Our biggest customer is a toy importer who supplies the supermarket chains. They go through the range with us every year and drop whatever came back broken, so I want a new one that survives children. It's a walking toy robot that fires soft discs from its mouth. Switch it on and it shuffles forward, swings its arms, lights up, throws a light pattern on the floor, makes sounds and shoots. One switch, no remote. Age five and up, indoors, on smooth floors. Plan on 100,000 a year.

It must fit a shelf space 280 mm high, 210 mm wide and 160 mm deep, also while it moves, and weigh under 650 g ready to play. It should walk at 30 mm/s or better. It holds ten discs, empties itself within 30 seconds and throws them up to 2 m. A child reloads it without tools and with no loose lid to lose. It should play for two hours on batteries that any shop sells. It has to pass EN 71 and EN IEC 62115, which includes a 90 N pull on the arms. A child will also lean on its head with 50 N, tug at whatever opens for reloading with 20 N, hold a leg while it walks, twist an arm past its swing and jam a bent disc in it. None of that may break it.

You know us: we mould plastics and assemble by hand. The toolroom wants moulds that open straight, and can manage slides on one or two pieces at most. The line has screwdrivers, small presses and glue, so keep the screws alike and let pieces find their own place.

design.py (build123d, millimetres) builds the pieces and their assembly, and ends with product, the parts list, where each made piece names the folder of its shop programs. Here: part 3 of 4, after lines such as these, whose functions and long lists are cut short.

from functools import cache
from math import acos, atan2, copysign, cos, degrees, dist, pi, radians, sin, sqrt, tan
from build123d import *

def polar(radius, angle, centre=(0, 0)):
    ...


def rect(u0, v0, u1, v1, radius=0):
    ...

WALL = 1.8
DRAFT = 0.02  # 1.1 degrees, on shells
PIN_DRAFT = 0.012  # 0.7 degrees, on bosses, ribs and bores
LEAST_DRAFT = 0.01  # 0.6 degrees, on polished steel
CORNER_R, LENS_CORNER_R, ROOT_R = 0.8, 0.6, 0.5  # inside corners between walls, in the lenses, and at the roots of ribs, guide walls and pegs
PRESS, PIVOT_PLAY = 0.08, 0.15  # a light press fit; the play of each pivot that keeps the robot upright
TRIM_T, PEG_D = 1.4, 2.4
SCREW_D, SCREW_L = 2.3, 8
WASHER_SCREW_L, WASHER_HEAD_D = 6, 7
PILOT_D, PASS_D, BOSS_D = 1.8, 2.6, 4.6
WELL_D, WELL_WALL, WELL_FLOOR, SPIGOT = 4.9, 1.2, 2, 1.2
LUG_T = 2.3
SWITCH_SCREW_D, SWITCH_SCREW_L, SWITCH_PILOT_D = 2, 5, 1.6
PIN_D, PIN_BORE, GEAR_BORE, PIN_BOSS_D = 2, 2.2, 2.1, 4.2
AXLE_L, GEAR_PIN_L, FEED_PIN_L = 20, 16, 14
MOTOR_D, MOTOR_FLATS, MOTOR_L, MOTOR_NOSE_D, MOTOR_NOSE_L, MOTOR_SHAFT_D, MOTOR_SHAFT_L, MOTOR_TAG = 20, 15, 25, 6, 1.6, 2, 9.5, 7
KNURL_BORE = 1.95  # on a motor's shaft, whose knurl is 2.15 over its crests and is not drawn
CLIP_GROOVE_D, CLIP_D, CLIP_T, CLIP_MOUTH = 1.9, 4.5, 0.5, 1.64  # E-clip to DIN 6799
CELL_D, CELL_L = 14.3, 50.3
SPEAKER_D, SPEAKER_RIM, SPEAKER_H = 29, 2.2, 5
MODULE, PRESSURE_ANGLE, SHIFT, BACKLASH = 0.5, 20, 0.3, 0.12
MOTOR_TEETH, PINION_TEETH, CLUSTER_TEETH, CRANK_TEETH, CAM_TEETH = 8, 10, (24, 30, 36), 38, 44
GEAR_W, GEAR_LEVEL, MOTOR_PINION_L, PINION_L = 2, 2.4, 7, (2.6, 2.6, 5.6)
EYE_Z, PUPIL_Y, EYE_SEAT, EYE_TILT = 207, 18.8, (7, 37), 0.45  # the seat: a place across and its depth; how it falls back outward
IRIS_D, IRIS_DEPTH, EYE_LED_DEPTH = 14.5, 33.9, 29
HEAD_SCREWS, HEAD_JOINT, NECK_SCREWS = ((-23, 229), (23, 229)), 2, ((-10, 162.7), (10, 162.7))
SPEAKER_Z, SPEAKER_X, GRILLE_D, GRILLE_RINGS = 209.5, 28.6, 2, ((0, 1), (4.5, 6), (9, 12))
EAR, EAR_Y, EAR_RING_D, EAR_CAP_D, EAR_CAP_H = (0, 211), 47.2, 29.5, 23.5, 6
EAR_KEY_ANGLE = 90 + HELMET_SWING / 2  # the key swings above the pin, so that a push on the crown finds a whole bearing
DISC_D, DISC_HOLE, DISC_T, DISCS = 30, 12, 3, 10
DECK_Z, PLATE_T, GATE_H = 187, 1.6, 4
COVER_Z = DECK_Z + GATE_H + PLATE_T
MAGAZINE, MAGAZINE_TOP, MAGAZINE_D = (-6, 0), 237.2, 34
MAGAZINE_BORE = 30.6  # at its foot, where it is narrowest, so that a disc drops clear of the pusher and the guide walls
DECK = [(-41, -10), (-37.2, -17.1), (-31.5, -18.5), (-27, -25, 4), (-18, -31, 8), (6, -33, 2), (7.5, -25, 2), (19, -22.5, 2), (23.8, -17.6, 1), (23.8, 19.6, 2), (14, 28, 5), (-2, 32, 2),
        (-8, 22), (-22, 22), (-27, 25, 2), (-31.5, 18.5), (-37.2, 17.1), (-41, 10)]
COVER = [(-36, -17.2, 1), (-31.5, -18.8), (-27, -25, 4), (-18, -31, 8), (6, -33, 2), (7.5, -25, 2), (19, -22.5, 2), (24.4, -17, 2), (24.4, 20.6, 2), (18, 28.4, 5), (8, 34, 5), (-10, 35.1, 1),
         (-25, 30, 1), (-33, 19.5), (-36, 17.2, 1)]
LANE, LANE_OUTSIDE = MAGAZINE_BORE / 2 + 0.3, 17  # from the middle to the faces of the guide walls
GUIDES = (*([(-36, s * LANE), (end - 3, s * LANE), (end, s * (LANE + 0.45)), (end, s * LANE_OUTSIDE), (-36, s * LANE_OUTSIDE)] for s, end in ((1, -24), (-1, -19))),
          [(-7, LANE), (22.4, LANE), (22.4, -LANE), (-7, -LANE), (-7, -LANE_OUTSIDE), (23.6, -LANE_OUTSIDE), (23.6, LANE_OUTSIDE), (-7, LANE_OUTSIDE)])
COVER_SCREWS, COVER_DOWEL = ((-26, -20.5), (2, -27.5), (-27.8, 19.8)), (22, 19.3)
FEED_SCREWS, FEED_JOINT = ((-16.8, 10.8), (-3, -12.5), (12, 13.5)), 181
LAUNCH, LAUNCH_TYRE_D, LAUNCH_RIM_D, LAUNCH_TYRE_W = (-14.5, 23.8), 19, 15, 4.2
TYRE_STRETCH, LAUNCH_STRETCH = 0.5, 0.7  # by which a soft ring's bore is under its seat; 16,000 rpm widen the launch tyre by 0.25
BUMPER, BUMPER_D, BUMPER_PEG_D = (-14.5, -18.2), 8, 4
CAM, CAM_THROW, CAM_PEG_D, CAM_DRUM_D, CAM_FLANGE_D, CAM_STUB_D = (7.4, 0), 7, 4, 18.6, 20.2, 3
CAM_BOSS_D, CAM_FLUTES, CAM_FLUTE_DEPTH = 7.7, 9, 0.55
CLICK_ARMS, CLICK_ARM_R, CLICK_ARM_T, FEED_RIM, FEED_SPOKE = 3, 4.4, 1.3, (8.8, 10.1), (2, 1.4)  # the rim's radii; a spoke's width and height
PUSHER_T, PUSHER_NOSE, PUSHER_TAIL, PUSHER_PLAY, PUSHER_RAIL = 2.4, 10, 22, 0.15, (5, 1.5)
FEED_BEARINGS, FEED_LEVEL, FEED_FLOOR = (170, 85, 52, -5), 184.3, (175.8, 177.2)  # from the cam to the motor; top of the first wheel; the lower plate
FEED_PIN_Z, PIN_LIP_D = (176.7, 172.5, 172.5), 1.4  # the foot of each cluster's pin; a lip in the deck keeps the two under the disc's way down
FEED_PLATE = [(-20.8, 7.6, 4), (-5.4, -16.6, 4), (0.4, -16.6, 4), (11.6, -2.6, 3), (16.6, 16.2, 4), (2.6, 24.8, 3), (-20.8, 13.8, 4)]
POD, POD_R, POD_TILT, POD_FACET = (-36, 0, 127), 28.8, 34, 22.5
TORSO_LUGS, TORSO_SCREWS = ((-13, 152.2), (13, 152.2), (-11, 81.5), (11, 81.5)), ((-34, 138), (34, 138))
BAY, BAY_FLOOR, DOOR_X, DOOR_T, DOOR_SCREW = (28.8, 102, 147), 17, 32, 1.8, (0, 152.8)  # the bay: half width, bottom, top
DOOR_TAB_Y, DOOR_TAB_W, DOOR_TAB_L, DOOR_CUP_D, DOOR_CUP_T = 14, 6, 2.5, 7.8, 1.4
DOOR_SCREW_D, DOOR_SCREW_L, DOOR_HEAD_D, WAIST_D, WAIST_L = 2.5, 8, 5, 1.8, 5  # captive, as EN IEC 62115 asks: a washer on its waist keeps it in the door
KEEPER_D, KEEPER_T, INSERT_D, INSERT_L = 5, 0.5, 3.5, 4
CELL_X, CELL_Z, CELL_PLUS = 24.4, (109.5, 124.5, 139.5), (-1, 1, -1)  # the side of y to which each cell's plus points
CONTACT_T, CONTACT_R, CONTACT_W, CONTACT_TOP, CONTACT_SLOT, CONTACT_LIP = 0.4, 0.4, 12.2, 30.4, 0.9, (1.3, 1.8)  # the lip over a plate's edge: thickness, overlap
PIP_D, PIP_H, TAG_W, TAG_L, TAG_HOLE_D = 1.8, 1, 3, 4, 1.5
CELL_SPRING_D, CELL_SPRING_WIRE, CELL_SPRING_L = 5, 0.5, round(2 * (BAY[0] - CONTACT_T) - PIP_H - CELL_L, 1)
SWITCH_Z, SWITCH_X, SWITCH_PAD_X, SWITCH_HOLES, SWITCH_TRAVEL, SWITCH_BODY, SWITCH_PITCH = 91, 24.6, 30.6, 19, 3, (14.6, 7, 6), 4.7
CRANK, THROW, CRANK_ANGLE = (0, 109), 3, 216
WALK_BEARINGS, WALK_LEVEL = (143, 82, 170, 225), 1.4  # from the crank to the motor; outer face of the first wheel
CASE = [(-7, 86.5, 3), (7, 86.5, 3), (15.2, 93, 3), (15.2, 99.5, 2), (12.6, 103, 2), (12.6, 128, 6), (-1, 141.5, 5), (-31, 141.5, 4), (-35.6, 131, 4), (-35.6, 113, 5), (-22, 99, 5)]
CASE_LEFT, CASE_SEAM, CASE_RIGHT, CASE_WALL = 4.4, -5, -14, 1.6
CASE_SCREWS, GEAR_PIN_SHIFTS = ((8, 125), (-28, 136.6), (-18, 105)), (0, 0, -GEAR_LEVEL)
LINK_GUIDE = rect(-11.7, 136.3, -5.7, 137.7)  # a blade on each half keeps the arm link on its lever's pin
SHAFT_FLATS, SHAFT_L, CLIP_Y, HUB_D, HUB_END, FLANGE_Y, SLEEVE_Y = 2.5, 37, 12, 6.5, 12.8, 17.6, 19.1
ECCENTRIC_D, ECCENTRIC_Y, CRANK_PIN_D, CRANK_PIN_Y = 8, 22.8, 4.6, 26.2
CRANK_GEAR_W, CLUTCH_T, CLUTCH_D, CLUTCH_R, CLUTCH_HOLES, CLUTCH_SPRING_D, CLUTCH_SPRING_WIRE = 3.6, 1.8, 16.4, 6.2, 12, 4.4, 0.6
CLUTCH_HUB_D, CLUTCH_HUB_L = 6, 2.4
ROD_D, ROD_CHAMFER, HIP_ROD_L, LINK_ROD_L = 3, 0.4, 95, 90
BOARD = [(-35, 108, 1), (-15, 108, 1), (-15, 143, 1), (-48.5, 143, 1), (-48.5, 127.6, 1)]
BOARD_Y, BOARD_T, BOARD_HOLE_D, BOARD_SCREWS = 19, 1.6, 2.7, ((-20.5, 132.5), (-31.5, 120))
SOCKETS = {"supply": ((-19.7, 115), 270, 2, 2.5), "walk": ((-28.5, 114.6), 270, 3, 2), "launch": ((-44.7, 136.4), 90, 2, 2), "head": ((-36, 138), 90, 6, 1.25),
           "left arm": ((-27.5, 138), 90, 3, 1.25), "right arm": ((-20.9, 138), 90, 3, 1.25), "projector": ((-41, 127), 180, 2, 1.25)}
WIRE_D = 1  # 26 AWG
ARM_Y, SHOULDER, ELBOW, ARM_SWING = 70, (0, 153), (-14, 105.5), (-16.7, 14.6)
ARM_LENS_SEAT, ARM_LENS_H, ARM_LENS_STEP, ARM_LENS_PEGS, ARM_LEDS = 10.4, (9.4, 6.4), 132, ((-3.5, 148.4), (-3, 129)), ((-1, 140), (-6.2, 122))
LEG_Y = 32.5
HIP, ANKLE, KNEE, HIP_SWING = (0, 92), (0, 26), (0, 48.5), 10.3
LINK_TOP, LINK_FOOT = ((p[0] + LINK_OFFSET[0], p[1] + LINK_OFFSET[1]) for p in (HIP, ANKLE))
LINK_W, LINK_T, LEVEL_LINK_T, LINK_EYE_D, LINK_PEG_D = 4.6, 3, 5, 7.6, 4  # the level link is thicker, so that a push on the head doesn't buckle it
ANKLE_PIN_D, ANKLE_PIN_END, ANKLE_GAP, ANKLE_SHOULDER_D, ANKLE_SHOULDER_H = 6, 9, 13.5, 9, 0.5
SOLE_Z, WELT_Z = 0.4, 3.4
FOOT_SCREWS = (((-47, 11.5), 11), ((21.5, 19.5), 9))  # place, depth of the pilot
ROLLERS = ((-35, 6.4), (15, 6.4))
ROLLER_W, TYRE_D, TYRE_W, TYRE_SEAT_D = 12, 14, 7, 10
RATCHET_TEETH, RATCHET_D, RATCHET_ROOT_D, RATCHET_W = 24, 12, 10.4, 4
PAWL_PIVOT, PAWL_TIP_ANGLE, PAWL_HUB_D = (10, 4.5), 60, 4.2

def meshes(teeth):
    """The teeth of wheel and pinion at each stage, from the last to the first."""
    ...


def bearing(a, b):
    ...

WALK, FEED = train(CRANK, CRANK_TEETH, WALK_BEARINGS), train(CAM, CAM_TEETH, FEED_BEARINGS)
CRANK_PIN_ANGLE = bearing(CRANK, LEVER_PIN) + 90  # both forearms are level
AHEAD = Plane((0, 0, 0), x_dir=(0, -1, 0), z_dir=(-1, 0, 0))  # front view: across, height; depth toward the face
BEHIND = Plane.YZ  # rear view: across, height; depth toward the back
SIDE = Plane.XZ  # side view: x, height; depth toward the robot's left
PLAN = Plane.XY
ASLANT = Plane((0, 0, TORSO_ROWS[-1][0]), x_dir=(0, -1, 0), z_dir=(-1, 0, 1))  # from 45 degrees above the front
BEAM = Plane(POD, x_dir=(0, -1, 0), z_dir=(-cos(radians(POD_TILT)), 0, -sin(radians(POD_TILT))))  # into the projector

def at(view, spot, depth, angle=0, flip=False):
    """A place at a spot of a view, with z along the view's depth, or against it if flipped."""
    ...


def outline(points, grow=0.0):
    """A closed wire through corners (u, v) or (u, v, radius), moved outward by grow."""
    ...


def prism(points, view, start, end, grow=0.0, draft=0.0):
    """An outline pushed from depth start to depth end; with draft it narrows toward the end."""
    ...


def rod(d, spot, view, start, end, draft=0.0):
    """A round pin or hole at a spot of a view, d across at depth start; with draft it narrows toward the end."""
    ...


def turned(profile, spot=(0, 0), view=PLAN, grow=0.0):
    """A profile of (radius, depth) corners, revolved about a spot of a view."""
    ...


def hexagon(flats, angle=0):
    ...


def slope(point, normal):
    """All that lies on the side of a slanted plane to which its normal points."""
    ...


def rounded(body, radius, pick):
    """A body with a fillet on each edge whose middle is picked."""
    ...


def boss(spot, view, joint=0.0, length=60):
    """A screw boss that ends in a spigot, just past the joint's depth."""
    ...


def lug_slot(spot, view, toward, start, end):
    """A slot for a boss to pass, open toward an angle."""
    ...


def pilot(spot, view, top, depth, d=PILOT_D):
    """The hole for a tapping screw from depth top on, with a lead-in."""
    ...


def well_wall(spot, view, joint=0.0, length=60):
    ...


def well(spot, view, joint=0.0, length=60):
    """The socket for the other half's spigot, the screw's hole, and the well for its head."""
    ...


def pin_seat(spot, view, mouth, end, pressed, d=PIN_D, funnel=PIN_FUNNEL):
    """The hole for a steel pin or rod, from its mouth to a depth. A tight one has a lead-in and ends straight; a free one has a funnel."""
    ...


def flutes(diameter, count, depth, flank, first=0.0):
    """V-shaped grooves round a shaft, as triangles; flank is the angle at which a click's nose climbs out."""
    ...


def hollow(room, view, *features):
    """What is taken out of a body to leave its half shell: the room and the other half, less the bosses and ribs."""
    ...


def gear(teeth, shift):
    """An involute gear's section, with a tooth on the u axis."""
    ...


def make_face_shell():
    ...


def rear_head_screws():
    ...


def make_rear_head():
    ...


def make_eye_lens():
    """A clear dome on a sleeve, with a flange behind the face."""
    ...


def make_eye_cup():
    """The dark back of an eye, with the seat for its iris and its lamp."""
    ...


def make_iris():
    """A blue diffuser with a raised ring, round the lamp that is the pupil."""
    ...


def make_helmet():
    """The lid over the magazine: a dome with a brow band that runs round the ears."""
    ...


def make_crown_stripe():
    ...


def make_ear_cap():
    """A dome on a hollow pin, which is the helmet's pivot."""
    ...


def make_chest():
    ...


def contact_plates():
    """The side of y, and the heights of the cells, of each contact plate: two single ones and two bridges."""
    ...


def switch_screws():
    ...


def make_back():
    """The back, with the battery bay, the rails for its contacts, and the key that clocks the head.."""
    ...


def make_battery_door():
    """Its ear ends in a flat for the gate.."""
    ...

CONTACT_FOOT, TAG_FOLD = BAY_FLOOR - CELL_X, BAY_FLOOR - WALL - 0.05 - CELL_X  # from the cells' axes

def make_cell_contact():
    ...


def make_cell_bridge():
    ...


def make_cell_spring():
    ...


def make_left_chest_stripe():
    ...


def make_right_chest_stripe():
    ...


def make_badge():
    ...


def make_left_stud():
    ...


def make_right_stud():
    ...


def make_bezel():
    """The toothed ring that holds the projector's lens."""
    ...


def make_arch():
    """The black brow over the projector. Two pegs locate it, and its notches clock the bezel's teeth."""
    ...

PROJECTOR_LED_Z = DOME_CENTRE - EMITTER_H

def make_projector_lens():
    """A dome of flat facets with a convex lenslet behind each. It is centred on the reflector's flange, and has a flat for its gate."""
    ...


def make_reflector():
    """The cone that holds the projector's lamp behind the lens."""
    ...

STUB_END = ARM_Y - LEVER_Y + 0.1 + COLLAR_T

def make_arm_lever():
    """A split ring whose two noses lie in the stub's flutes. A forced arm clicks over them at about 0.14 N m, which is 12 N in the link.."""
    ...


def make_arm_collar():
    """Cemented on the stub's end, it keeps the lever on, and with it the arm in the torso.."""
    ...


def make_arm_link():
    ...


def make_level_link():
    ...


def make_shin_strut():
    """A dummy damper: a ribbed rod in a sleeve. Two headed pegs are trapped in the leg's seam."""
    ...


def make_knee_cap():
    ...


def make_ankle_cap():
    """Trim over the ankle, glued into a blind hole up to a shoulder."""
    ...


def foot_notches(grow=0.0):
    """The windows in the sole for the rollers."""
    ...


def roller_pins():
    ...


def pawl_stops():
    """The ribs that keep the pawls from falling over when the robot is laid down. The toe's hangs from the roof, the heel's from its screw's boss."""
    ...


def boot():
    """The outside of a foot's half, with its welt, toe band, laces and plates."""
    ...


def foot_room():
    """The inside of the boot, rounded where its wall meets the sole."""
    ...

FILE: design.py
def foot_half(outer, features, holes):
    with BuildPart() as half:
        add(boot())
        add(hollow(foot_room(), SIDE, *features, *pawl_stops(), rod(LINK_EYE_D - 1, LINK_FOOT, SIDE, LEVEL_LINK_T / 2 + 0.3, 30, -PIN_DRAFT),
                   *(rod(PIN_BOSS_D, spot, SIDE, ROLLER_W / 2 + 0.3, 30, -PIN_DRAFT) for spot in roller_pins()),
                   *(prism(rect(x - 1.2, SOLE_Z, x + 1.2, z), SIDE, ROLLER_W / 2 + 0.7, 30, draft=-PIN_DRAFT) for x, z in ROLLERS)), mode=Mode.SUBTRACT)
        add([*foot_notches(), *holes, rod(ANKLE_PIN_D + PIVOT_PLAY - 0.1, ANKLE, SIDE, 7, 20, -PIN_DRAFT),
             *(pin_seat(spot, SIDE, ROLLER_W / 2 + 0.3, AXLE_L / 2 + (0 if outer else 0.3), outer) for spot in roller_pins())], mode=Mode.SUBTRACT)
    return half.part


@cache
def make_left_outer_foot():
    with BuildPart() as half:
        add(foot_half(True, [boss(spot, SIDE) for spot, _ in FOOT_SCREWS], [pilot(spot, SIDE, -SPIGOT, depth) for spot, depth in FOOT_SCREWS]))
        add(rod(LINK_PEG_D, LINK_FOOT, SIDE, LEVEL_LINK_T / 2 + 1, -LEVEL_LINK_T / 2 - 2.2, PIN_DRAFT))
        add(rod(PILOT_D, LINK_FOOT, SIDE, -LEVEL_LINK_T / 2 - 2.2, 7, PIN_DRAFT), mode=Mode.SUBTRACT)
    return half.part


@cache
def make_right_inner_foot():
    with BuildPart() as half:
        add(foot_half(False, [well_wall(spot, SIDE) for spot, _ in FOOT_SCREWS], [well(spot, SIDE) for spot, _ in FOOT_SCREWS]))
        add(rod(LINK_PEG_D + 0.1, LINK_FOOT, SIDE, 0, 7, PIN_DRAFT), mode=Mode.SUBTRACT)
    return half.part


def make_right_outer_foot():
    return mirror(make_left_outer_foot(), Plane.XZ)


def make_left_inner_foot():
    return mirror(make_right_inner_foot(), Plane.XZ)


def make_roller():
    """A one-way roller: a seat for the tyre, and a ratchet beside it.."""
    end, top = -ROLLER_W / 2, ROLLER_W / 2
    with BuildPart() as roller:
        with BuildSketch(Plane.XY.offset(top)):
            Polygon(*(polar(d / 2, 360 * k / RATCHET_TEETH) for k in range(RATCHET_TEETH) for d in (RATCHET_ROOT_D, RATCHET_D)), align=None)
        extrude(amount=-RATCHET_W)
        add(rod(TYRE_SEAT_D + 0.1, (0, 0), PLAN, top - RATCHET_W, end, PIN_DRAFT))
        add([turned([(2.2, end - 1), (3.9, end - 1), (3.7, top - 2), (2.4, top - 2)]), rod(PIN_BORE, (0, 0), PLAN, top, end, -PIN_DRAFT)], mode=Mode.SUBTRACT)
    return roller.part


def tyre(outer, bore, width):
    """A soft ring as it is moulded."""
    with BuildPart() as band:
        Cylinder(outer / 2, width, align=(Align.CENTER, Align.CENTER, Align.MIN))
        chamfer(band.edges().filter_by(GeomType.CIRCLE), 0.4)
        Hole(bore / 2)
    return band.part


def make_tyre():
    return tyre(TYRE_D, TYRE_SEAT_D - TYRE_STRETCH, TYRE_W)


def make_pawl():
    """It lies on the ratchet by its weight, and stops the roller from turning back.."""
    u, v = polar(RATCHET_ROOT_D / 2 + 0.1, PAWL_TIP_ANGLE - 1, (-PAWL_PIVOT[0], -PAWL_PIVOT[1]))
    with BuildPart() as pawl:
        add(prism([(0, -0.6), (0, 1.8), (u + 1.4, v + 2.1, 1), (u, v)], PLAN, ROLLER_W / 2 - 3.4, ROLLER_W / 2 - 0.4))
        add(rod(PAWL_HUB_D + 0.2, (0, 0), PLAN, ROLLER_W / 2, -ROLLER_W / 2, PIN_DRAFT))
        add(rod(PIN_BORE, (0, 0), PLAN, -ROLLER_W / 2, ROLLER_W / 2, -PIN_DRAFT), mode=Mode.SUBTRACT)
    return pawl.part


# ---------------------------------------------------------------- gears and walking drive

def cluster(stage):
    """A wheel with a pinion on it, loose on a steel pin. Both gear trains use the same three."""
    with BuildPart() as part:
        extrude(gear(CLUSTER_TEETH[stage], -SHIFT), GEAR_W, dir=(0, 0, -1))
        extrude(gear(PINION_TEETH, SHIFT), PINION_L[stage], dir=(0, 0, 1))
        Hole(GEAR_BORE / 2)
    return part.part


def make_first_gear():
    return cluster(0)


def make_second_gear():
    return cluster(1)


def make_third_gear():
    return cluster(2)


def make_motor_pinion():
    with BuildPart() as pinion:
        extrude(gear(MOTOR_TEETH, SHIFT), MOTOR_PINION_L, dir=(0, 0, 1))
        Hole(KNURL_BORE / 2)
    return pinion.part


def make_crank_gear():
    """Loose on the clutch plate's hub. The spring keeps its ring of holes on the plate's cones; at about 0.13 N m it rides up over them."""
    with BuildPart() as wheel:
        extrude(gear(CRANK_TEETH, -SHIFT), CRANK_GEAR_W, dir=(0, 0, 1))
        Cylinder(CLUTCH_HUB_D / 2 + 0.05, CLUTCH_HUB_L + 0.2, align=(Align.CENTER, Align.CENTER, Align.MIN), mode=Mode.SUBTRACT)
        Hole(SHAFT_FLATS / sqrt(3) + 0.2)
        with PolarLocations(CLUTCH_R, CLUTCH_HOLES):
            Hole(1)
    return wheel.part


def make_clutch_plate():
    """It is pressed on the crankshaft's hexagon and backed by an E-clip, and takes the crank gear's torque on six cones."""
    with BuildPart() as plate:
        Cylinder(CLUTCH_D / 2, CLUTCH_T, align=(Align.CENTER, Align.CENTER, Align.MAX))
        Cylinder(CLUTCH_HUB_D / 2, CLUTCH_HUB_L, align=(Align.CENTER, Align.CENTER, Align.MIN))
        with PolarLocations(CLUTCH_R, CLUTCH_HOLES // 2):
            Cone(0.98, 0.38, 0.6, align=(Align.CENTER, Align.CENTER, Align.MIN))
        add(prism(hexagon(SHAFT_FLATS - PRESS / 2), PLAN, -CLUTCH_T, CLUTCH_HUB_L), mode=Mode.SUBTRACT)
    return plate.part


def spring(outer, wire, length):
    with BuildPart() as coil:
        Cylinder(outer / 2, length, align=(Align.CENTER, Align.CENTER, Align.MIN))
        Hole(outer / 2 - wire)
    return coil.part


CLUTCH_SPRING_L = 2 * CLIP_Y - CRANK_GEAR_W - CLUTCH_T
CLIP_GROOVE_W = CLIP_T + 0.05


def make_clutch_spring():
    return spring(CLUTCH_SPRING_D, CLUTCH_SPRING_WIRE, CLUTCH_SPRING_L)


def make_crankshaft():
    """Two E-clips in its grooves shut the clutch spring's force in."""
    with BuildPart() as shaft:
        with BuildSketch():
            Polygon(*hexagon(SHAFT_FLATS), align=None)
        extrude(amount=SHAFT_L / 2, both=True)
        with BuildSketch(Plane.XY.offset(CLIP_Y), Plane.XY.offset(-CLIP_Y - CLIP_GROOVE_W)):
            Circle(SHAFT_FLATS)
            Circle(CLIP_GROOVE_D / 2, mode=Mode.SUBTRACT)
        extrude(amount=CLIP_GROOVE_W, mode=Mode.SUBTRACT)
    return shaft.part


def steel_rod(length):
    with BuildPart() as part:
        Cylinder(ROD_D / 2, length)
        chamfer(part.edges().filter_by(GeomType.CIRCLE), ROD_CHAMFER)
    return part.part


def make_hip_rod():
    return steel_rod(HIP_ROD_L)


def make_link_rod():
    return steel_rod(LINK_ROD_L)


@cache
def make_left_eccentric():
    """Its hub runs in the gear case, its disc in the leg's slot, and its pin in the arm link. The leg's tongue keeps it on the shaft."""
    pin = polar(THROW, CRANK_PIN_ANGLE - CRANK_ANGLE)
    with BuildPart() as eccentric:
        add(rod(HUB_D, (0, 0), PLAN, FLANGE_Y, HUB_END, PIN_DRAFT))
        add(rod(2 * THROW + ECCENTRIC_D + 1, (0, 0), PLAN, FLANGE_Y, SLEEVE_Y))
        add(rod(ECCENTRIC_D, (THROW, 0), PLAN, SLEEVE_Y, ECCENTRIC_Y, PIN_DRAFT))
        add(rod(CRANK_PIN_D, pin, PLAN, ECCENTRIC_Y, CRANK_PIN_Y, PIN_DRAFT))
        add([prism(hexagon(SHAFT_FLATS - PRESS / 2), PLAN, SHAFT_L / 2, HUB_END + 0.6), prism(hexagon(SHAFT_FLATS - PRESS / 2), PLAN, HUB_END + 0.6, HUB_END, draft=-0.4),
             pilot(pin, PLAN, CRANK_PIN_Y, -WASHER_SCREW_L - 0.6)], mode=Mode.SUBTRACT)
    return eccentric.part


def make_right_eccentric():
    return mirror(make_left_eccentric(), Plane.XY)


def motor_outline(spot, angle):
    """The section of a 130 motor, which its socket grips. A screw or a rib over its rear end keeps it there."""
    half = MOTOR_FLATS / 2 - PRESS / 2
    return Face(Wire.make_circle(MOTOR_D / 2 + 0.1)).intersect(Face(outline(rect(-20, -half, 20, half)))).faces()[0].moved(Pos(*spot) * Rot(0, 0, angle))


def motor_socket(spot, angle, view, floor, height=3):
    """The collar round a motor's front end, and the pocket in it."""
    collar = Pos(*spot) * Rot(0, 0, angle) * (rod(MOTOR_D + 2.8, (0, 0), PLAN, 0, height, DRAFT) & prism(rect(-20, -MOTOR_FLATS / 2 - 1.3, 20, MOTOR_FLATS / 2 + 1.3), PLAN, 0, height, draft=DRAFT))
    return view.offset(floor).location * collar, view.offset(floor).location * Solid.extrude(motor_outline(spot, angle), (0, 0, height + 0.5))


def cluster_faces(stage):
    """The depths between which a cluster of the walking gear lies."""
    outer = WALK_LEVEL - stage * GEAR_LEVEL
    return outer, outer - GEAR_W - PINION_L[stage]


MOTOR_POST = polar(MOTOR_FLATS / 2 + BOSS_D / 2 + 0.35, -90, WALK[-1])
CASE_MIDDLE = (CASE_LEFT + CASE_RIGHT) / 2


def case_half(side, inside, outside, holes):
    """A tub with sleeves for the crank and the two rods, bosses for the gear pins, and lugs for the torso's screws. Pins and rods are pressed into the right half."""
    face, pressed = (CASE_LEFT, False) if side > 0 else (CASE_RIGHT, True)
    floor = face - side * CASE_WALL
    pins = [(spot, cluster_faces(stage)[pressed] + 0.15 * side, CASE_MIDDLE + GEAR_PIN_SHIFTS[stage] + GEAR_PIN_L / 2 * side + (0 if pressed else 0.2)) for stage, spot in enumerate(WALK[3:0:-1])]
    sleeve = lambda spot: pin_seat(spot, SIDE, floor, SLEEVE_Y * side, pressed, ROD_D, 0.25) + rod(ROD_D + 1.1, spot, SIDE, floor, CASE_SEAM, -PIN_DRAFT)
    lugs = []
    for u, z in TORSO_LUGS:
        if u * side > 0:
            low, high = (139, z + 4.6) if z > CRANK[1] else (z - 4.4, 87.5)
            lugs.append(prism(rect(0.05 - LUG_T, low, 0.05, high), SIDE, CASE_SEAM, u + 3.6 * side, draft=PIN_DRAFT) - lug_slot((u, z), AHEAD, 90 - 90 * side, -2, 4))
    with BuildPart() as half:
        add([prism(CASE, SIDE, CASE_SEAM, face, draft=PIN_DRAFT), *lugs])
        add(rounded(prism(CASE, SIDE, CASE_SEAM, floor, -CASE_WALL, PIN_DRAFT), CORNER_R, lambda p: abs(p.Y + floor) < 0.01) - inside, mode=Mode.SUBTRACT)
        add([rod(PIN_BOSS_D, spot, SIDE, mouth, side * max(side * face, side * end + 1), -PIN_DRAFT if side * end < side * face else 0) for spot, mouth, end in pins])
        add([*outside, prism(LINK_GUIDE, SIDE, (CRANK_PIN_Y - LINK_T - 0.4) * side, face, draft=-PIN_DRAFT),
             rod(HUB_D + 3, CRANK, SIDE, (FLANGE_Y - 0.2) * side, face, -PIN_DRAFT), *(rod(ROD_D + 3, spot, SIDE, SLEEVE_Y * side, face, -PIN_DRAFT) for spot in (HIP, LINK_TOP))])
        add([*holes, rod(HUB_D + 0.1 - 2 * PIN_DRAFT * (HUB_END - side * floor), CRANK, SIDE, floor, SLEEVE_Y * side, -PIN_DRAFT),
             *(pin_seat(spot, SIDE, mouth, end, pressed) for spot, mouth, end in pins), sleeve(HIP), sleeve(LINK_TOP)], mode=Mode.SUBTRACT)
    return half.part

def make_left_gear_case():
    collar, pocket = motor_socket(WALK[-1], 0, SIDE, CASE_LEFT)
    post = CASE_LEFT + MOTOR_L
    return case_half(1, [well_wall(spot, SIDE, CASE_SEAM, 12) for spot in CASE_SCREWS], [collar, rod(BOSS_D, MOTOR_POST, SIDE, post, CASE_LEFT, -PIN_DRAFT)],
                     [pocket, rod(MOTOR_NOSE_D + 0.1, WALK[-1], SIDE, 0, 6), pilot(MOTOR_POST, SIDE, post, -16), *(well(spot, SIDE, CASE_SEAM, 12) for spot in CASE_SCREWS)])


def make_right_gear_case():
    top = CASE_SEAM + SPIGOT
    with BuildPart() as case:
        add(case_half(-1, [], [rod(BOSS_D, spot, SIDE, -BOARD_Y, CASE_RIGHT, -PIN_DRAFT) for spot in BOARD_SCREWS], [pilot(spot, SIDE, -BOARD_Y, 7.5) for spot in BOARD_SCREWS]))
        add([rod(BOSS_D, spot, SIDE, top, CASE_RIGHT + 1, -PIN_DRAFT) for spot in CASE_SCREWS])
        add([pilot(spot, SIDE, top, -8.4) for spot in CASE_SCREWS], mode=Mode.SUBTRACT)
    return case.part


def make_board():
    """The bare board, which carries the sound and sequence chip and the three motor drivers."""
    with BuildPart() as board:
        extrude(Face(outline([(x, -z, r) for x, z, r in BOARD])), BOARD_T, dir=(0, 0, 1))
        with Locations(*((x, -z) for x, z in BOARD_SCREWS)):
            Hole(BOARD_HOLE_D / 2)
    return board.part


# ---------------------------------------------------------------- launcher

UNDER_DECK = DECK_Z - PLATE_T
FEED_GEAR_Z = FEED_LEVEL - GEAR_W, FEED_LEVEL - GEAR_W - GEAR_LEVEL, FEED_LEVEL - 2 * GEAR_LEVEL  # where each cluster's wheel meets its pinion
FEED_GEAR_FACES = [(FEED_GEAR_Z[0] - PINION_L[0], FEED_LEVEL), (FEED_GEAR_Z[1] - PINION_L[1], FEED_LEVEL - GEAR_LEVEL), (FEED_GEAR_Z[2] - GEAR_W, FEED_GEAR_Z[2] + PINION_L[2])]
HEAD_MOTORS = [(spot, bearing(MAGAZINE, spot) + 90) for spot in (LAUNCH, FEED[-1])]


def wall_roots(part):
    """The edges along which walls stand on a flat plate, without the walls' ends."""
    top = part.faces().filter_by(Plane.XY).sort_by(Axis.Z)[1]
    return [edge for foot in top.inner_wires() for edge in foot.edges() if edge.length > 3]


def make_deck():
    """The floor of the disc's way, whose walls guide the pusher over its whole stroke. It is also the lid of the feed gear. Two dowels locate the magazine."""
    roof, pins = DECK_Z + GATE_H, [(spot, top + 0.1) for spot, (_, top) in zip(FEED[3:0:-1], FEED_GEAR_FACES)]
    dowel = lambda spot, d: turned([(0, DECK_Z), (d / 2 + 0.05, DECK_Z), (d / 2, COVER_Z - 0.5), (d / 2 - 0.4, COVER_Z), (0, COVER_Z)], spot)
    with BuildPart() as deck:
        add(prism(rect(-50, -50, 50, 50), PLAN, UNDER_DECK, DECK_Z))
        add([prism(wall, PLAN, DECK_Z, roof, 0.02, PIN_DRAFT) for wall in GUIDES])
        fillet(wall_roots(deck), ROOT_R)
        add(prism(DECK, PLAN, UNDER_DECK, COVER_Z), mode=Mode.INTERSECT)
        add([*(rod(BOSS_D, spot, PLAN, roof, DECK_Z, -PIN_DRAFT) for spot in COVER_SCREWS), *(rod(BOSS_D, spot, PLAN, UNDER_DECK, UNDER_DECK - 1.4) for spot in COVER_SCREWS),
             *(rod(BOSS_D, spot, PLAN, FEED_JOINT - SPIGOT, UNDER_DECK, -PIN_DRAFT) for spot in FEED_SCREWS), dowel(BUMPER, BUMPER_PEG_D), dowel(COVER_DOWEL, PEG_D),
             *(rod(PIN_BOSS_D, spot, PLAN, end, UNDER_DECK, -PIN_DRAFT) for spot, end in pins)])
        add([rod(CAM_DRUM_D + 0.2, CAM, PLAN, 180, roof - 2), rod(LAUNCH_TYRE_D + 1.2, LAUNCH, PLAN, UNDER_DECK, DECK_Z), rod(6.2, FEED[-1], PLAN, UNDER_DECK, DECK_Z),
             *(pilot(spot, PLAN, roof, -7.4) for spot in COVER_SCREWS), *(pilot(spot, PLAN, FEED_JOINT - SPIGOT, 6.3) for spot in FEED_SCREWS),
             *(rod(PIN_LIP_D, spot, PLAN, UNDER_DECK, DECK_Z) for spot, _ in pins),
             *(pin_seat(spot, PLAN, end, min(foot + FEED_PIN_L + 0.1, DECK_Z), False, funnel=0.4) for (spot, end), foot in zip(pins, FEED_PIN_Z))], mode=Mode.SUBTRACT)
    return deck.part


def magazine_bore(grow=0.0):
    foot, radius = DECK_Z + GATE_H, MAGAZINE_BORE / 2
    top = radius + PIN_DRAFT * (MAGAZINE_TOP - foot)
    return turned([(0, foot), (radius + grow, foot), (top + grow, MAGAZINE_TOP - 1), (top + grow + 0.3, MAGAZINE_TOP), (0, MAGAZINE_TOP)], MAGAZINE)


def make_magazine():
    """The tube for ten discs, on the roof of the disc's way. It seats both motors; its wings hang on the head's screws."""
    sockets = [motor_socket(spot, angle, PLAN, COVER_Z) for spot, angle in HEAD_MOTORS]
    u, z = HEAD_SCREWS[1]
    x = -HEAD_JOINT - 0.85
    wings = prism(rect(x - 0.75, -u - 4.2, x + 0.75, u + 4.2), PLAN, z + 1.5, COVER_Z, draft=-PIN_DRAFT).cut(*(lug_slot(spot, AHEAD, 90, 0, 6) for spot in HEAD_SCREWS))
    with BuildPart() as magazine:
        add(prism(COVER, PLAN, COVER_Z - PLATE_T, COVER_Z))
        add([rod(MAGAZINE_D, MAGAZINE, PLAN, MAGAZINE_TOP, COVER_Z, -PIN_DRAFT), wings])
        flanks = magazine.edges().filter_by(lambda edge: edge.length > 20 and COVER_Z + 1 < edge.center().Z < z and 1 < abs(edge.center().Y) < MAGAZINE_D / 2 + 1)
        fillet([*wall_roots(magazine), *flanks], CORNER_R)
        add([collar for collar, _ in sockets])
        add([magazine_bore(), *(pocket for _, pocket in sockets), *(rod(MOTOR_NOSE_D + 0.1, spot, PLAN, DECK_Z, COVER_Z) for spot, _ in HEAD_MOTORS),
             *(rod(PASS_D, spot, PLAN, DECK_Z, COVER_Z) for spot in COVER_SCREWS), *(rod(d + 0.1, spot, PLAN, DECK_Z, COVER_Z) for spot, d in ((BUMPER, BUMPER_PEG_D), (COVER_DOWEL, PEG_D)))], mode=Mode.SUBTRACT)
    return magazine.part


def feed_wells():
    """The places of the feed screws' wells, which open downward."""
    return [at(PLAN, spot, FEED_JOINT, flip=True) for spot in FEED_SCREWS]


def make_feed_plate():
    """The lower half of the feed gear's case. The steel pins are pressed into it, and three wells locate it on the deck's spigots."""
    bottom, top = FEED_FLOOR
    pins = [(spot, foot, under - 0.1) for spot, foot, (under, _) in zip(FEED[3:0:-1], FEED_PIN_Z, FEED_GEAR_FACES)]
    post = FEED_LEVEL - GEAR_W - FEED_SPOKE[1] - 0.1
    with BuildPart() as plate:
        add(prism(FEED_PLATE, PLAN, bottom, top))
        add([rod(PIN_BOSS_D, spot, PLAN, bottom, foot - 0.9, PIN_DRAFT) for spot, foot, _ in pins if foot < bottom])
        add([rod(PIN_BOSS_D, spot, PLAN, mouth, top, -PIN_DRAFT) for spot, _, mouth in pins if mouth > top + 0.1])
        add([rod(CAM_STUB_D + 2.6, CAM, PLAN, post, top, -PIN_DRAFT), *(place * well_wall((0, 0), PLAN, 0, FEED_JOINT - top) for place in feed_wells())])
        add([*(pin_seat(spot, PLAN, mouth, foot, True) for spot, foot, mouth in pins), rod(CAM_STUB_D + 0.1, CAM, PLAN, post, bottom, PIN_DRAFT),
             *(place * well((0, 0), PLAN, 0, 4) for place in feed_wells())], mode=Mode.SUBTRACT)
    return plate.part


def make_feed_wheel():
    """The last feed wheel, loose on the cam's stub. Three springy arms drive the cam by its flutes; at about 0.08 N m they click over."""
    (inner, outer), (width, height) = FEED_RIM, FEED_SPOKE
    with BuildPart() as wheel:
        extrude(gear(CAM_TEETH, -SHIFT), GEAR_W, dir=(0, 0, 1))
        Cylinder(outer, height, align=(Align.CENTER, Align.CENTER, Align.MAX))
        Hole(inner)
        with BuildSketch(Plane.XY.offset(-height)):
            with PolarLocations(CLICK_ARM_R, CLICK_ARMS):
                with Locations((0, -1.2)):
                    Rectangle(CLICK_ARM_T, inner + 0.2, align=(Align.MIN, Align.MIN))
        extrude(amount=height + GEAR_W)
        with BuildSketch():
            with PolarLocations(0, CLICK_ARMS):
                tip = CAM_BOSS_D / 2 - CAM_FLUTE_DEPTH + 0.05
                Polygon((tip, 0), (CLICK_ARM_R, tip - CLICK_ARM_R), (CLICK_ARM_R, CLICK_ARM_R - tip), align=None)
        extrude(amount=GEAR_W)
        with BuildSketch():
            Circle(CAM_STUB_D / 2 + 1.2)
            with PolarLocations(0, CLICK_ARMS, start_angle=-42):
                Rectangle(inner + 0.3, width, align=(Align.MIN, Align.CENTER))
            Circle(CAM_STUB_D / 2 + 0.05, mode=Mode.SUBTRACT)
        extrude(amount=-height)
    return wheel.part


def make_feed_cam():
    """Its drum lies flush in the deck, and the peg on it drives the pusher both ways."""
    base = FEED_LEVEL - GEAR_W
    flange, drum = UNDER_DECK - 0.1 - base, DECK_Z - 0.2 - base
    with BuildPart() as cam:
        with BuildSketch(Plane.XY.offset(0.1)):
            Circle(CAM_BOSS_D / 2)
            for flute in flutes(CAM_BOSS_D, CAM_FLUTES, CAM_FLUTE_DEPTH, 45):
                Polygon(*flute, align=None, mode=Mode.SUBTRACT)
        extrude(amount=GEAR_W)
        add([rod(CAM_FLANGE_D, (0, 0), PLAN, GEAR_W + 0.1, flange), rod(CAM_DRUM_D, (0, 0), PLAN, flange, drum), rod(CAM_PEG_D, (CAM_THROW, 0), PLAN, drum, drum + PUSHER_T),
             rod(CAM_STUB_D, (0, 0), PLAN, 0.1, FEED_FLOOR[0] + 0.5 - base, LEAST_DRAFT)])
        add(rod(4, (0, 0), PLAN, drum, 1.5, DRAFT), mode=Mode.SUBTRACT)
    return cam.part


def make_pusher():
    """A yoke, thinner than one disc, with a cross slot for the cam's peg. Two rails under the magazine's roof keep it down; its lower edges clear the guides' fillets."""
    half, (length, width) = LANE - 0.2, PUSHER_RAIL
    with BuildPart() as pusher:
        with BuildSketch():
            with Locations((PUSHER_NOSE, 0)):
                RectangleRounded(PUSHER_TAIL - PUSHER_NOSE, 2 * half, 1, align=(Align.MIN, Align.CENTER))
            with Locations((CAM[0] + CAM_THROW, 0)):
                SlotCenterToCenter(2 * CAM_THROW + 0.6, CAM_PEG_D + 2 * PUSHER_PLAY, rotation=90, mode=Mode.SUBTRACT)
        extrude(amount=PUSHER_T)
        add([prism(rect(PUSHER_TAIL - length - 1, s * (half - width), PUSHER_TAIL - 1, s * half), PLAN, PUSHER_T, GATE_H - 0.3) for s in (1, -1)])
        add([slope((0, s * half, ROOT_R), (0, s, -1)) for s in (1, -1)], mode=Mode.SUBTRACT)
    return pusher.part


def make_launch_roller():
    with BuildPart() as roller:
        with BuildSketch(Plane.XZ):
            rim, bore, top = LAUNCH_RIM_D / 2, KNURL_BORE / 2, LAUNCH_TYRE_W
            Polygon((bore, top), (rim - 0.5, top), (rim, top - 0.6), (rim + 0.06, 0), (rim + 0.8, 0), (rim + 0.8, -1), (rim - 1.2, -1), (rim - 1.35, top - 1.4), (2.45, top - 1.4), (2.3, -1), (bore + 0.1, -1), (bore, top - 3), align=None)
        revolve(axis=Axis.Z)
    return roller.part


def make_launch_tyre():
    """On its rim it is 19 across, and squeezes a disc by 1.5 against the bumper."""
    bore = LAUNCH_RIM_D - LAUNCH_STRETCH
    return tyre(round(sqrt(LAUNCH_TYRE_D ** 2 - LAUNCH_RIM_D ** 2 + bore ** 2), 1), bore, LAUNCH_TYRE_W)


def make_bumper():
    return tyre(BUMPER_D, BUMPER_PEG_D - TYRE_STRETCH, GATE_H - 0.2)


def make_disc():
    with BuildPart() as disc:
        Cylinder(DISC_D / 2, DISC_T, align=(Align.CENTER, Align.CENTER, Align.MIN))
        Hole(DISC_HOLE / 2)
    return disc.part


# ---------------------------------------------------------------- bought parts

def tapping_screw(length, washer=False, d=SCREW_D):
    radius, height = 0.95 * d, 0.83 * d
    head = [(WASHER_HEAD_D / 2, 0), (WASHER_HEAD_D / 2, 0.6), (radius, 0.6)] if washer else [(radius, 0)]
    with BuildPart() as screw:
        with BuildSketch(Plane.XZ):
            Polygon((0, -length), (0.1 * d, -length), (d / 2, 0.8 * d - length), (d / 2, 0), *head, (radius, 0.48 * d), (0.65 * d, height), (0, height), align=None)
        revolve(axis=Axis.Z)
        with BuildSketch(Plane.XY.offset(height)):
            Rectangle(d, 0.6)
            Rectangle(0.6, d)
        extrude(amount=-d / 2, mode=Mode.SUBTRACT)
    return screw.part


def make_door_screw():
    with BuildPart() as screw:
        with BuildSketch(Plane.XZ):
            thread, waist, head = DOOR_SCREW_D / 2, WAIST_D / 2, DOOR_HEAD_D / 2
            Polygon((0, -DOOR_SCREW_L), (thread - 0.3, -DOOR_SCREW_L), (thread, 0.3 - DOOR_SCREW_L), (thread, -WAIST_L), (waist, 0.2 - WAIST_L), (waist, 0), (head, 0), (head, 0.9), (1.5, 1.8), (0, 1.8), align=None)
        revolve(axis=Axis.Z)
        with BuildSketch(Plane.XY.offset(1.8)):
            Rectangle(DOOR_SCREW_D, 0.6)
            Rectangle(0.6, DOOR_SCREW_D)
        extrude(amount=-1.2, mode=Mode.SUBTRACT)
    return screw.part


def bush(outer, bore, length):
    with BuildPart() as part:
        Cylinder(outer / 2, length, align=(Align.CENTER, Align.CENTER, Align.MAX))
        Hole(bore / 2)
    return part.part


def make_clip():
    with BuildPart() as clip:
        with BuildSketch():
            Circle(CLIP_D / 2)
            Circle(CLIP_GROOVE_D / 2, mode=Mode.SUBTRACT)
            Rectangle(CLIP_D, CLIP_MOUTH, align=(Align.MIN, Align.CENTER), mode=Mode.SUBTRACT)
        extrude(amount=CLIP_T)
    return clip.part


def steel_pin(length):
    with BuildPart() as pin:
        Cylinder(PIN_D / 2, length, align=(Align.CENTER, Align.CENTER, Align.MIN))
        chamfer(pin.edges().filter_by(GeomType.CIRCLE), 0.2)
    return pin.part


def make_motor():
    with BuildPart() as motor:
        with BuildSketch():
            Circle(MOTOR_D / 2)
            Rectangle(MOTOR_D, MOTOR_FLATS, mode=Mode.INTERSECT)
        extrude(amount=-MOTOR_L)
        add([rod(MOTOR_NOSE_D, (0, 0), PLAN, 0, MOTOR_NOSE_L), rod(10, (0, 0), PLAN, -MOTOR_L, -MOTOR_L - 2)])
        with Locations(*((x, 0, -MOTOR_L - 1) for x in (-MOTOR_TAG, MOTOR_TAG))):
            Box(0.4, 1.8, 2)
        add(rod(MOTOR_SHAFT_D + 0.06, (0, 0), PLAN, -MOTOR_L, MOTOR_NOSE_L), mode=Mode.SUBTRACT)
    return motor.part


def make_motor_shaft():
    with BuildPart() as shaft:
        add(rod(MOTOR_SHAFT_D, (0, 0), PLAN, 0.1 - MOTOR_L, MOTOR_SHAFT_L))
    return shaft.part


def lamp(diameter, height):
    with BuildPart() as led:
        add(turned([(0, 0), (diameter / 2 + 0.4, 0), (diameter / 2 + 0.4, 1), (diameter / 2, 1), (diameter / 2, height, diameter / 2 - 0.15), (0, height)]))
        with Locations((-1.25, 0, -2), (1.25, 0, -2)):
            Box(0.5, 0.5, 4)
    return led.part


def make_cell():
    with BuildPart() as cell:
        Cylinder(CELL_D / 2, CELL_L - 1.2, align=(Align.CENTER, Align.CENTER, Align.MIN))
        chamfer(cell.edges().filter_by(GeomType.CIRCLE), 0.4)
        Cylinder(2.55, CELL_L, align=(Align.CENTER, Align.CENTER, Align.MIN))
    return cell.part


def make_speaker():
    radius = SPEAKER_D / 2
    with BuildPart() as speaker:
        with BuildSketch(Plane.XZ):
            Polygon((0, -0.6), (5, -1.2), (radius - 1.6, -0.4), (radius - 1.6, 0), (radius, 0), (radius, -SPEAKER_RIM), (7, -3), (7, -SPEAKER_H), (0, -SPEAKER_H), align=None)
        revolve(axis=Axis.Z)
    return speaker.part


def make_switch():
    with BuildPart() as switch:
        Box(SWITCH_HOLES + 4, SWITCH_BODY[1], 0.4, align=(Align.CENTER, Align.CENTER, Align.MAX))
        Box(*SWITCH_BODY, align=(Align.CENTER, Align.CENTER, Align.MAX))
        with Locations(*((x, 0, -SWITCH_BODY[2] - 1.2) for x in (-SWITCH_PITCH, 0, SWITCH_PITCH))):
            Box(0.6, 2, 2.4)
        with Locations((-SWITCH_HOLES / 2, 0), (SWITCH_HOLES / 2, 0)):
            Hole(SWITCH_SCREW_D / 2 + 0.1)
        Box(3 + SWITCH_TRAVEL, 3.1, 3.05, align=(Align.CENTER, Align.CENTER, Align.MAX), mode=Mode.SUBTRACT)
    return switch.part


def make_switch_slider():
    with BuildPart() as slider:
        with Locations((0, 0, 3)):
            Box(3, 3, 12)
    return slider.part


# ---------------------------------------------------------------- places

SIDES = {1: "left", -1: "right"}


def point(view, spot, depth):
    return [round(v, 3) for v in view.from_local_coords((*spot, depth))]


def phases(centres, teeth, angle):
    """The angles at which the wheels of a train mesh, from the last one back to the motor's pinion."""
    angles = [angle]
    for (wheel, pinion), a, b in zip(meshes(teeth), centres, centres[1:]):
        angles.append(bearing(b, a) + (180 - (angles[-1] - bearing(a, b)) * wheel) / pinion)
    return angles


def eccentric(side):
    return polar(THROW * side, CRANK_ANGLE, CRANK)


def crank_pin(side):
    return polar(THROW * side, CRANK_PIN_ANGLE, CRANK)


def stride(side):
    return bearing(HIP, eccentric(side)) - 90


def on_foot(side, spot):
    """Where a spot of the upright foot lies in the stride."""
    x, z = polar(dist(HIP, ANKLE), stride(side) - 90, HIP)
    return spot[0] + x - ANKLE[0], spot[1] + z - ANKLE[1]


def leg(side):
    return Pos(HIP[0], -side * LEG_Y, HIP[1]) * Rot(0, -stride(side), 0) * Pos(-HIP[0], 0, -HIP[1])


def foot(side):
    x, z = on_foot(side, (0, 0))
    return Pos(x, -side * LEG_Y, z)


def arm(side):
    return Pos(0, -side * ARM_Y, 0)


def eye(side):
    return Pos(0, 0, EYE_Z) * Rot(90 - 90 * side, 0, 0) * Pos(0, 0, -EYE_Z)


def contact_place(side, cells):
    """A place on an end wall of the bay, midway between those cells, with z toward them."""
    return Plane((CELL_X, side * BAY[0], sum(cells) / len(cells)), x_dir=(1, 0, 0), z_dir=(0, -side, 0)).location


def from_inside(side, spot):
    """The place of a screw in the well of a limb's inner half."""
    return at(SIDE, spot, -side * (SPIGOT + WELL_FLOOR), flip=side > 0)


WALK_PHASES, FEED_PHASES = phases(WALK, CRANK_TEETH, CRANK_ANGLE), phases(FEED, CAM_TEETH, 0)
MOTORS = [at(SIDE, WALK[-1], CASE_LEFT, flip=True), *(at(PLAN, spot, COVER_Z, angle, True) for spot, angle in HEAD_MOTORS)]  # walking, launch, feed
EYE_LEDS = [at(AHEAD, (side * PUPIL_Y, EYE_Z), EYE_LED_DEPTH) for side in SIDES]
ARM_LED_PLACES = [[arm(side) * at(SIDE, spot, side * (ARM_LENS_SEAT - WALL - 1), flip=side < 0) for side in SIDES] for spot in ARM_LEDS]
BELLY_LED = at(BEAM, (0, 0), POD_FACET + PROJECTOR_LED_Z)
SWITCH = at(BEHIND, (0, SWITCH_Z), SWITCH_X)
BOARD_PLACE = at(SIDE, (0, 0), -BOARD_Y, flip=True)
LAUNCH_Z = DECK_Z - 0.5
SEAT = SPIGOT + WELL_FLOOR


def socket_pins(name):
    """Where the pins of a socket lie in the side view, in the order of their wires."""
    middle, facing, count, pitch = SOCKETS[name]
    return [polar((k - (count - 1) / 2) * pitch, facing - 90, middle) for k in range(count)]


# ---------------------------------------------------------------- wiring

def lead(colour, stations):
    """A wire through points. A point is (x, y, z), or (x, y, z, body) if it isn't on the torso."""
    spots = [Vector(*p[:3]) for p in stations]
    legs = [(b - a).normalized() for a, b in zip(spots, spots[1:])]
    ways = [legs[0], *((a + b).normalized() for a, b in zip(legs, legs[1:])), legs[-1]]
    return {"d": WIRE_D, "finish": f"{colour} plastic",
            "through": [[p[3] if len(p) > 3 else "torso", [round(v, 2) for v in spot], [round(v, 3) for v in way]] for p, spot, way in zip(stations, spots, ways)]}


def loom(sockets, way, branches):
    """The wires from the pins of neighbouring sockets: they run together along a way, then each along its own branch (colour, points)."""
    facing, pins, count = SOCKETS[sockets[0]][1], [pin for socket in sockets for pin in socket_pins(socket)], len(branches)
    across, spots, rings = Vector(SIDE.from_local_coords(polar(1, facing - 90))), [Vector(*p[:3]) for p in way], []
    for k, spot in enumerate(spots):
        heading = (spots[min(k + 1, len(way) - 1)] - spots[max(k - 1, 0)]).normalized()
        across = (across - heading * across.dot(heading)).normalized()
        ring = [polar(0.52 * WIRE_D / sin(pi / count), 180 + (-1) ** n * 360 / count * ((n + 1) // 2)) for n in range(count)]
        rings.append([(*(spot + across * u + heading.cross(across) * v), *way[k][3:]) for u, v in ring])
    plug = lambda pin: [point(SIDE, polar(along, facing, pin), -BOARD_Y - BOARD_T - 1.4) for along in (0, 4.5)]
    return [lead(colour, [*plug(pin), *(ring[n] for ring in rings), *branch]) for n, (pin, (colour, branch)) in enumerate(zip(pins[-count:], branches))]


def onto(place, spot, approach, *body):
    """The last two points of a wire that is soldered to a spot of a placed part."""
    end = (place * Pos(*spot)).position
    return [(*(end + approach), *body), (*end, *body)]


def motor_tag(motor, pole, approach):
    return onto(MOTORS[motor], (pole * MOTOR_TAG, 0, -MOTOR_L - 1.8), approach)


def lamp_leg(place, pole, approach, *body):
    return onto(place, (pole * 1.25, 0, -3), approach, *body)


def arm_wiring(side):
    """Red anode, green anode and common cathode go through the hollow stub; a jumper joins the two cathodes."""
    body, k, y = f"{SIDES[side]} arm", side < 0, -side
    red, green = ARM_LED_PLACES[0][k], ARM_LED_PLACES[1][k]
    over = [(-27, 18.5, 145.8), (-24, 10, 145), (-20, -8, 145), (-14, -17, 145.6)] if side > 0 else [(-19, 20.6, 146), (-13, 18.4, 147)]
    way = [*over, (-6, 18.4 * y, 148.4), (-1, 20.4 * y, 152.2), (0, (ARM_Y - STUB_END + 1) * y, SHOULDER[1]), (0, 42 * y, SHOULDER[1], body), (0, 57 * y, SHOULDER[1], body), (-1, 64 * y, 149, body)]
    down = (-5, 66.5 * y, 134, body)
    return [*loom([f"{SIDES[side]} arm"], way, [("orange", lamp_leg(red, -1, (0, -4.5 * y, 1.5), body)), ("green", [down, *lamp_leg(green, -1, (0, -4.5 * y, 2), body)]), ("black", lamp_leg(red, 1, (0, -4.5 * y, 1.5), body))]),
            lead("black", [*reversed(lamp_leg(red, 1, (0, -3.5 * y, -3), body)), *lamp_leg(green, 1, (0.5, -3.5 * y, 3), body)])]


def wiring():
    plus, minus = (tuple((contact_place(*plate) * Pos(TAG_FOLD - CONTACT_T, 0, CONTACT_T + TAG_L - TAG_W / 2)).position) for plate in contact_plates()[:2])
    slack = [(-48.8, 21.4, 126.2), (-51, 16, 128.5), (-52, 6, 136), (-51, -10, 139), (-46, -22, 140), (-42.5, -18, 145), (-47, -5, 145), (-47, 8, 142.5), (-42.5, 11.5, 137), (-42, 2, 134.5),
             (-41, -9, 134), (-39.5, -11, 129)]  # folded behind the chest, so that the chest can stand 100 off while its lamp is plugged in
    up_the_neck = [(-39.5, 18.5, 146), (-37.5, 12, 145.2), (-32, 4, 146), (-22, 0.5, 150.5), (-12, 0, 157.5), (-2, 0, 164), (7.5, -3.5, 168.5), (11.5, -7.6, 174.4), (13.8, -13, 179.4),
                   (14, -23, 181.2), (12.5, -28, 186.5), (12, -28, 193), (11, -28, 198)]
    forward, rearward = [(5, -31, 203), (-4, -31, 205)], [(15, -21, 205), (18, -9, 214)]
    to_launch = [*forward, (-15, -22, 214), (-26, -7, 221), (-26, 8, 224)]
    speaker = at(BEHIND, (0, SPEAKER_Z), SPEAKER_X)
    return [
        lead("red", [plus, (13.9, -22, 109.5), (12.5, -15.5, 107), (7.5, -11, 99), (9, -9, 91), (12.5, -5.5, 87), *onto(SWITCH, (0, 0, -SWITCH_BODY[2] - 1.6), (-1.2, -1.8, -2.8))]),
        *loom(["supply"], [(-20.5, 20.5, 105), (-14, 16, 102.4)], [("red", [(-4, 15.8, 100.3), (6, 15.8, 97), (10.5, 16.2, 90), (16.5, 12, 88.8), *onto(SWITCH, (SWITCH_PITCH, 0, -SWITCH_BODY[2] - 1.6), (0, 3.5, 0))]),
                                                                 ("black", [(-9, 16, 106), (-6, 16, 118), (4, 16.5, 133), (10.5, 18.5, 138.5), (13.6, 22.5, 139.5), minus])]),
        *loom(["walk"], [(-29, 20, 105), (-29, 10, 102.5), (-30, -12, 107), (-30.5, -27, 113.5)],
              [("red", [(-27, -33, 118), *motor_tag(0, 1, (-2.5, -2.4, -3.5))]), ("blue", motor_tag(0, -1, (0, -1, -4)))]),
        *loom(["projector"], slack, [(colour, lamp_leg(BELLY_LED, pole, (2.2, -4, 2.4))) for colour, pole in (("red", 1), ("black", -1))]),
        *loom(["launch", "head"], up_the_neck, [
            ("red", [*to_launch, *motor_tag(1, 1, (-2, -4, 3))]), ("blue", [*to_launch, (-16, 19, 223.5), *motor_tag(1, -1, (-2.5, -2, 2.5))]),
            ("red", [*rearward, (17, 5, 223), *motor_tag(2, -1, (1, -4, 3))]), ("blue", [*rearward, (15, 5, 223.5), (8, 18, 223.5), *motor_tag(2, 1, (2, -3, 2.5))]),
            *(("yellow", [(15, -21, 203), *onto(speaker, (-9, v, -2.8), (-4.5, -2, 0))]) for v in (-3, 3)),
            *((colour, [*forward, (-14, -26, 202), *lamp_leg(EYE_LEDS[0], pole, (2, -1, -4))]) for colour, pole in (("white", -1), ("black", 1)))]),
        *(lead(colour, [*reversed(lamp_leg(EYE_LEDS[0], pole, (0, 1, 4))), (-27.5, -8, 214 + pole), (-27.5, 8, 214 + pole), *lamp_leg(EYE_LEDS[1], pole, (-0.5, -1, 4))]) for colour, pole in (("white", -1), ("black", 1))),
        *arm_wiring(1), *arm_wiring(-1)]


if __name__ == "__main__":
    screw, short_screw, washer_screw = tapping_screw(SCREW_L), tapping_screw(SWITCH_SCREW_L, False, SWITCH_SCREW_D), tapping_screw(WASHER_SCREW_L, True)
    axle, gear_pin, feed_pin, small_lamp, large_lamp = steel_pin(AXLE_L), steel_pin(GEAR_PIN_L), steel_pin(FEED_PIN_L), lamp(3, 5.2), lamp(5, 8.6)
    motor, motor_shaft, pinion, clusters, cell, disc = make_motor(), make_motor_shaft(), make_motor_pinion(), [cluster(stage) for stage in range(3)], make_cell(), make_disc()
    eye_lens, eye_cup, iris, ear_cap, cell_contact, cell_bridge = make_eye_lens(), make_eye_cup(), make_iris(), make_ear_cap(), make_cell_contact(), make_cell_bridge()
    arm_lever, arm_link, level_link, strut, knee_cap, ankle_cap = make_arm_lever(), make_arm_link(), make_level_link(), make_shin_strut(), make_knee_cap(), make_ankle_cap()
    roller, foot_tyre, pawl, clip, cell_spring, collar = make_roller(), make_tyre(), make_pawl(), make_clip(), make_cell_spring(), make_arm_collar()
    assembly = Compound(children=[
        Location() * make_back(),  # Back-1
        Location() * make_chest(),  # Chest-1
        ASLANT.location * make_left_chest_stripe(),  # Left chest stripe-1
        ASLANT.location * make_right_chest_stripe(),  # Right chest stripe-1
        ASLANT.location * make_badge(),  # Badge-1
        Location() * make_left_stud(),  # Left stud-1
        Location() * make_right_stud(),  # Right stud-1
        BEAM.location * make_arch(),  # Arch-1
        BEAM.location * make_bezel(),  # Bezel-1
        at(BEAM, (0, 0), POD_FACET) * make_projector_lens(),  # Projector lens-1
        at(BEAM, (0, 0), POD_FACET) * make_reflector(),  # Reflector-1
        BELLY_LED * lamp(5, 4.8),  # Projector LED-1
        Location() * make_battery_door(),  # Battery door-1
        at(BEHIND, DOOR_SCREW, DOOR_X) * make_door_screw(),  # Door screw-1
        at(BEHIND, DOOR_SCREW, DOOR_X - DOOR_CUP_T - 0.1) * bush(KEEPER_D, WAIST_D + 0.2, KEEPER_T),  # Door washer-1
        at(BEHIND, DOOR_SCREW, DOOR_X - WAIST_L) * bush(INSERT_D, DOOR_SCREW_D, INSERT_L),  # Door insert-1
        *[contact_place(-plus, [z]) * Pos(0, 0, CONTACT_T + CELL_SPRING_L) * cell for z, plus in zip(CELL_Z, CELL_PLUS)],  # Cell
        *[contact_place(-plus, [z]) * Pos(0, 0, CONTACT_T) * cell_spring for z, plus in zip(CELL_Z, CELL_PLUS)],  # Cell spring
        *[contact_place(*plate) * cell_contact for plate in contact_plates()[:2]],  # Cell contact
        *[contact_place(*plate) * cell_bridge for plate in contact_plates()[2:]],  # Cell bridge
        SWITCH * make_switch(),  # Switch-1
        SWITCH * Pos(SWITCH_TRAVEL / 2, 0, 0) * make_switch_slider(),  # Switch slider-1
        *[at(BEHIND, spot, SWITCH_X - 0.4, flip=True) * short_screw for spot in switch_screws()],  # Switch screw
        *[at(BEHIND, spot, SEAT) * screw for spot in (*TORSO_LUGS, *TORSO_SCREWS)],  # Torso screw

        Location() * make_left_gear_case(),  # Left gear case-1
        Location() * make_right_gear_case(),  # Right gear case-1
        *[at(SIDE, spot, CASE_SEAM + SEAT) * screw for spot in CASE_SCREWS],  # Case screw
        *[place * motor for place in MOTORS[::2]],  # Motor
        *[place * motor_shaft for place in MOTORS[::2]],  # Motor shaft
        MOTORS[1] * motor,  # Launch motor-1
        MOTORS[1] * motor_shaft,  # Launch shaft-1
        at(SIDE, MOTOR_POST, CASE_LEFT + MOTOR_L) * washer_screw,  # Motor screw-1
        at(SIDE, WALK[4], CASE_LEFT - MOTOR_NOSE_L - 0.2, WALK_PHASES[4], True) * pinion,  # Motor pinion-1
        at(PLAN, FEED[4], FEED_LEVEL - GEAR_W - 0.1, FEED_PHASES[4]) * pinion,  # Motor pinion-2
        at(SIDE, WALK[3], cluster_faces(0)[0] - GEAR_W, WALK_PHASES[3], True) * clusters[0],  # First gear-1
        at(SIDE, WALK[2], cluster_faces(1)[0] - GEAR_W, WALK_PHASES[2], True) * clusters[1],  # Second gear-1
        at(SIDE, WALK[1], cluster_faces(2)[0] - GEAR_W, WALK_PHASES[1], True) * clusters[2],  # Third gear-1
        *[at(SIDE, spot, CASE_MIDDLE + shift - GEAR_PIN_L / 2) * gear_pin for spot, shift in zip(WALK[3:0:-1], GEAR_PIN_SHIFTS)],  # Gear pin
        at(SIDE, CRANK, CLUTCH_T - CLIP_Y, CRANK_ANGLE) * make_crank_gear(),  # Crank gear-1

        at(SIDE, CRANK, CLUTCH_T - CLIP_Y, CRANK_ANGLE) * make_clutch_plate(),  # Clutch plate-1
        at(SIDE, CRANK, CLIP_Y, flip=True) * make_clutch_spring(),  # Clutch spring-1
        *[at(SIDE, CRANK, side * CLIP_Y, flip=side < 0) * clip for side in SIDES],  # Clip
        at(SIDE, CRANK, 0, CRANK_ANGLE) * make_crankshaft(),  # Crankshaft-1
        at(SIDE, CRANK, 0, CRANK_ANGLE) * make_left_eccentric(),  # Left eccentric-1
        at(SIDE, CRANK, 0, CRANK_ANGLE + 180) * make_right_eccentric(),  # Right eccentric-1
        at(SIDE, HIP, 0) * make_hip_rod(),  # Hip rod-1
        at(SIDE, LINK_TOP, 0) * make_link_rod(),  # Link rod-1
        BOARD_PLACE * make_board(),  # Board-1
        *[at(SIDE, spot, -BOARD_Y - BOARD_T, flip=True) * screw for spot in BOARD_SCREWS],  # Board screw

        Location() * make_face_shell(),  # Face shell-1
        Location() * make_rear_head(),  # Rear head-1
        *[at(BEHIND, spot, joint + SEAT) * screw for spot, joint in rear_head_screws()],  # Head screw
        *[eye(side) * eye_lens for side in SIDES],  # Eye lens
        *[eye(side) * eye_cup for side in SIDES],  # Eye cup
        *[at(AHEAD, (side * PUPIL_Y, EYE_Z), IRIS_DEPTH) * iris for side in SIDES],  # Iris
        *[place * large_lamp for place in EYE_LEDS],  # Eye LED
        at(BEHIND, (0, SPEAKER_Z), SPEAKER_X) * make_speaker(),  # Speaker-1
        Location() * make_helmet(),  # Helmet-1
        Location() * make_crown_stripe(),  # Crown stripe-1
        *[at(SIDE, EAR, side * EAR_Y, EAR_KEY_ANGLE, side < 0) * ear_cap for side in SIDES],  # Ear cap

        Location() * make_deck(),  # Deck-1
        Location() * make_magazine(),  # Magazine-1
        Location() * make_feed_plate(),  # Feed plate-1
        *[at(PLAN, spot, COVER_Z) * screw for spot in COVER_SCREWS],  # Magazine screw
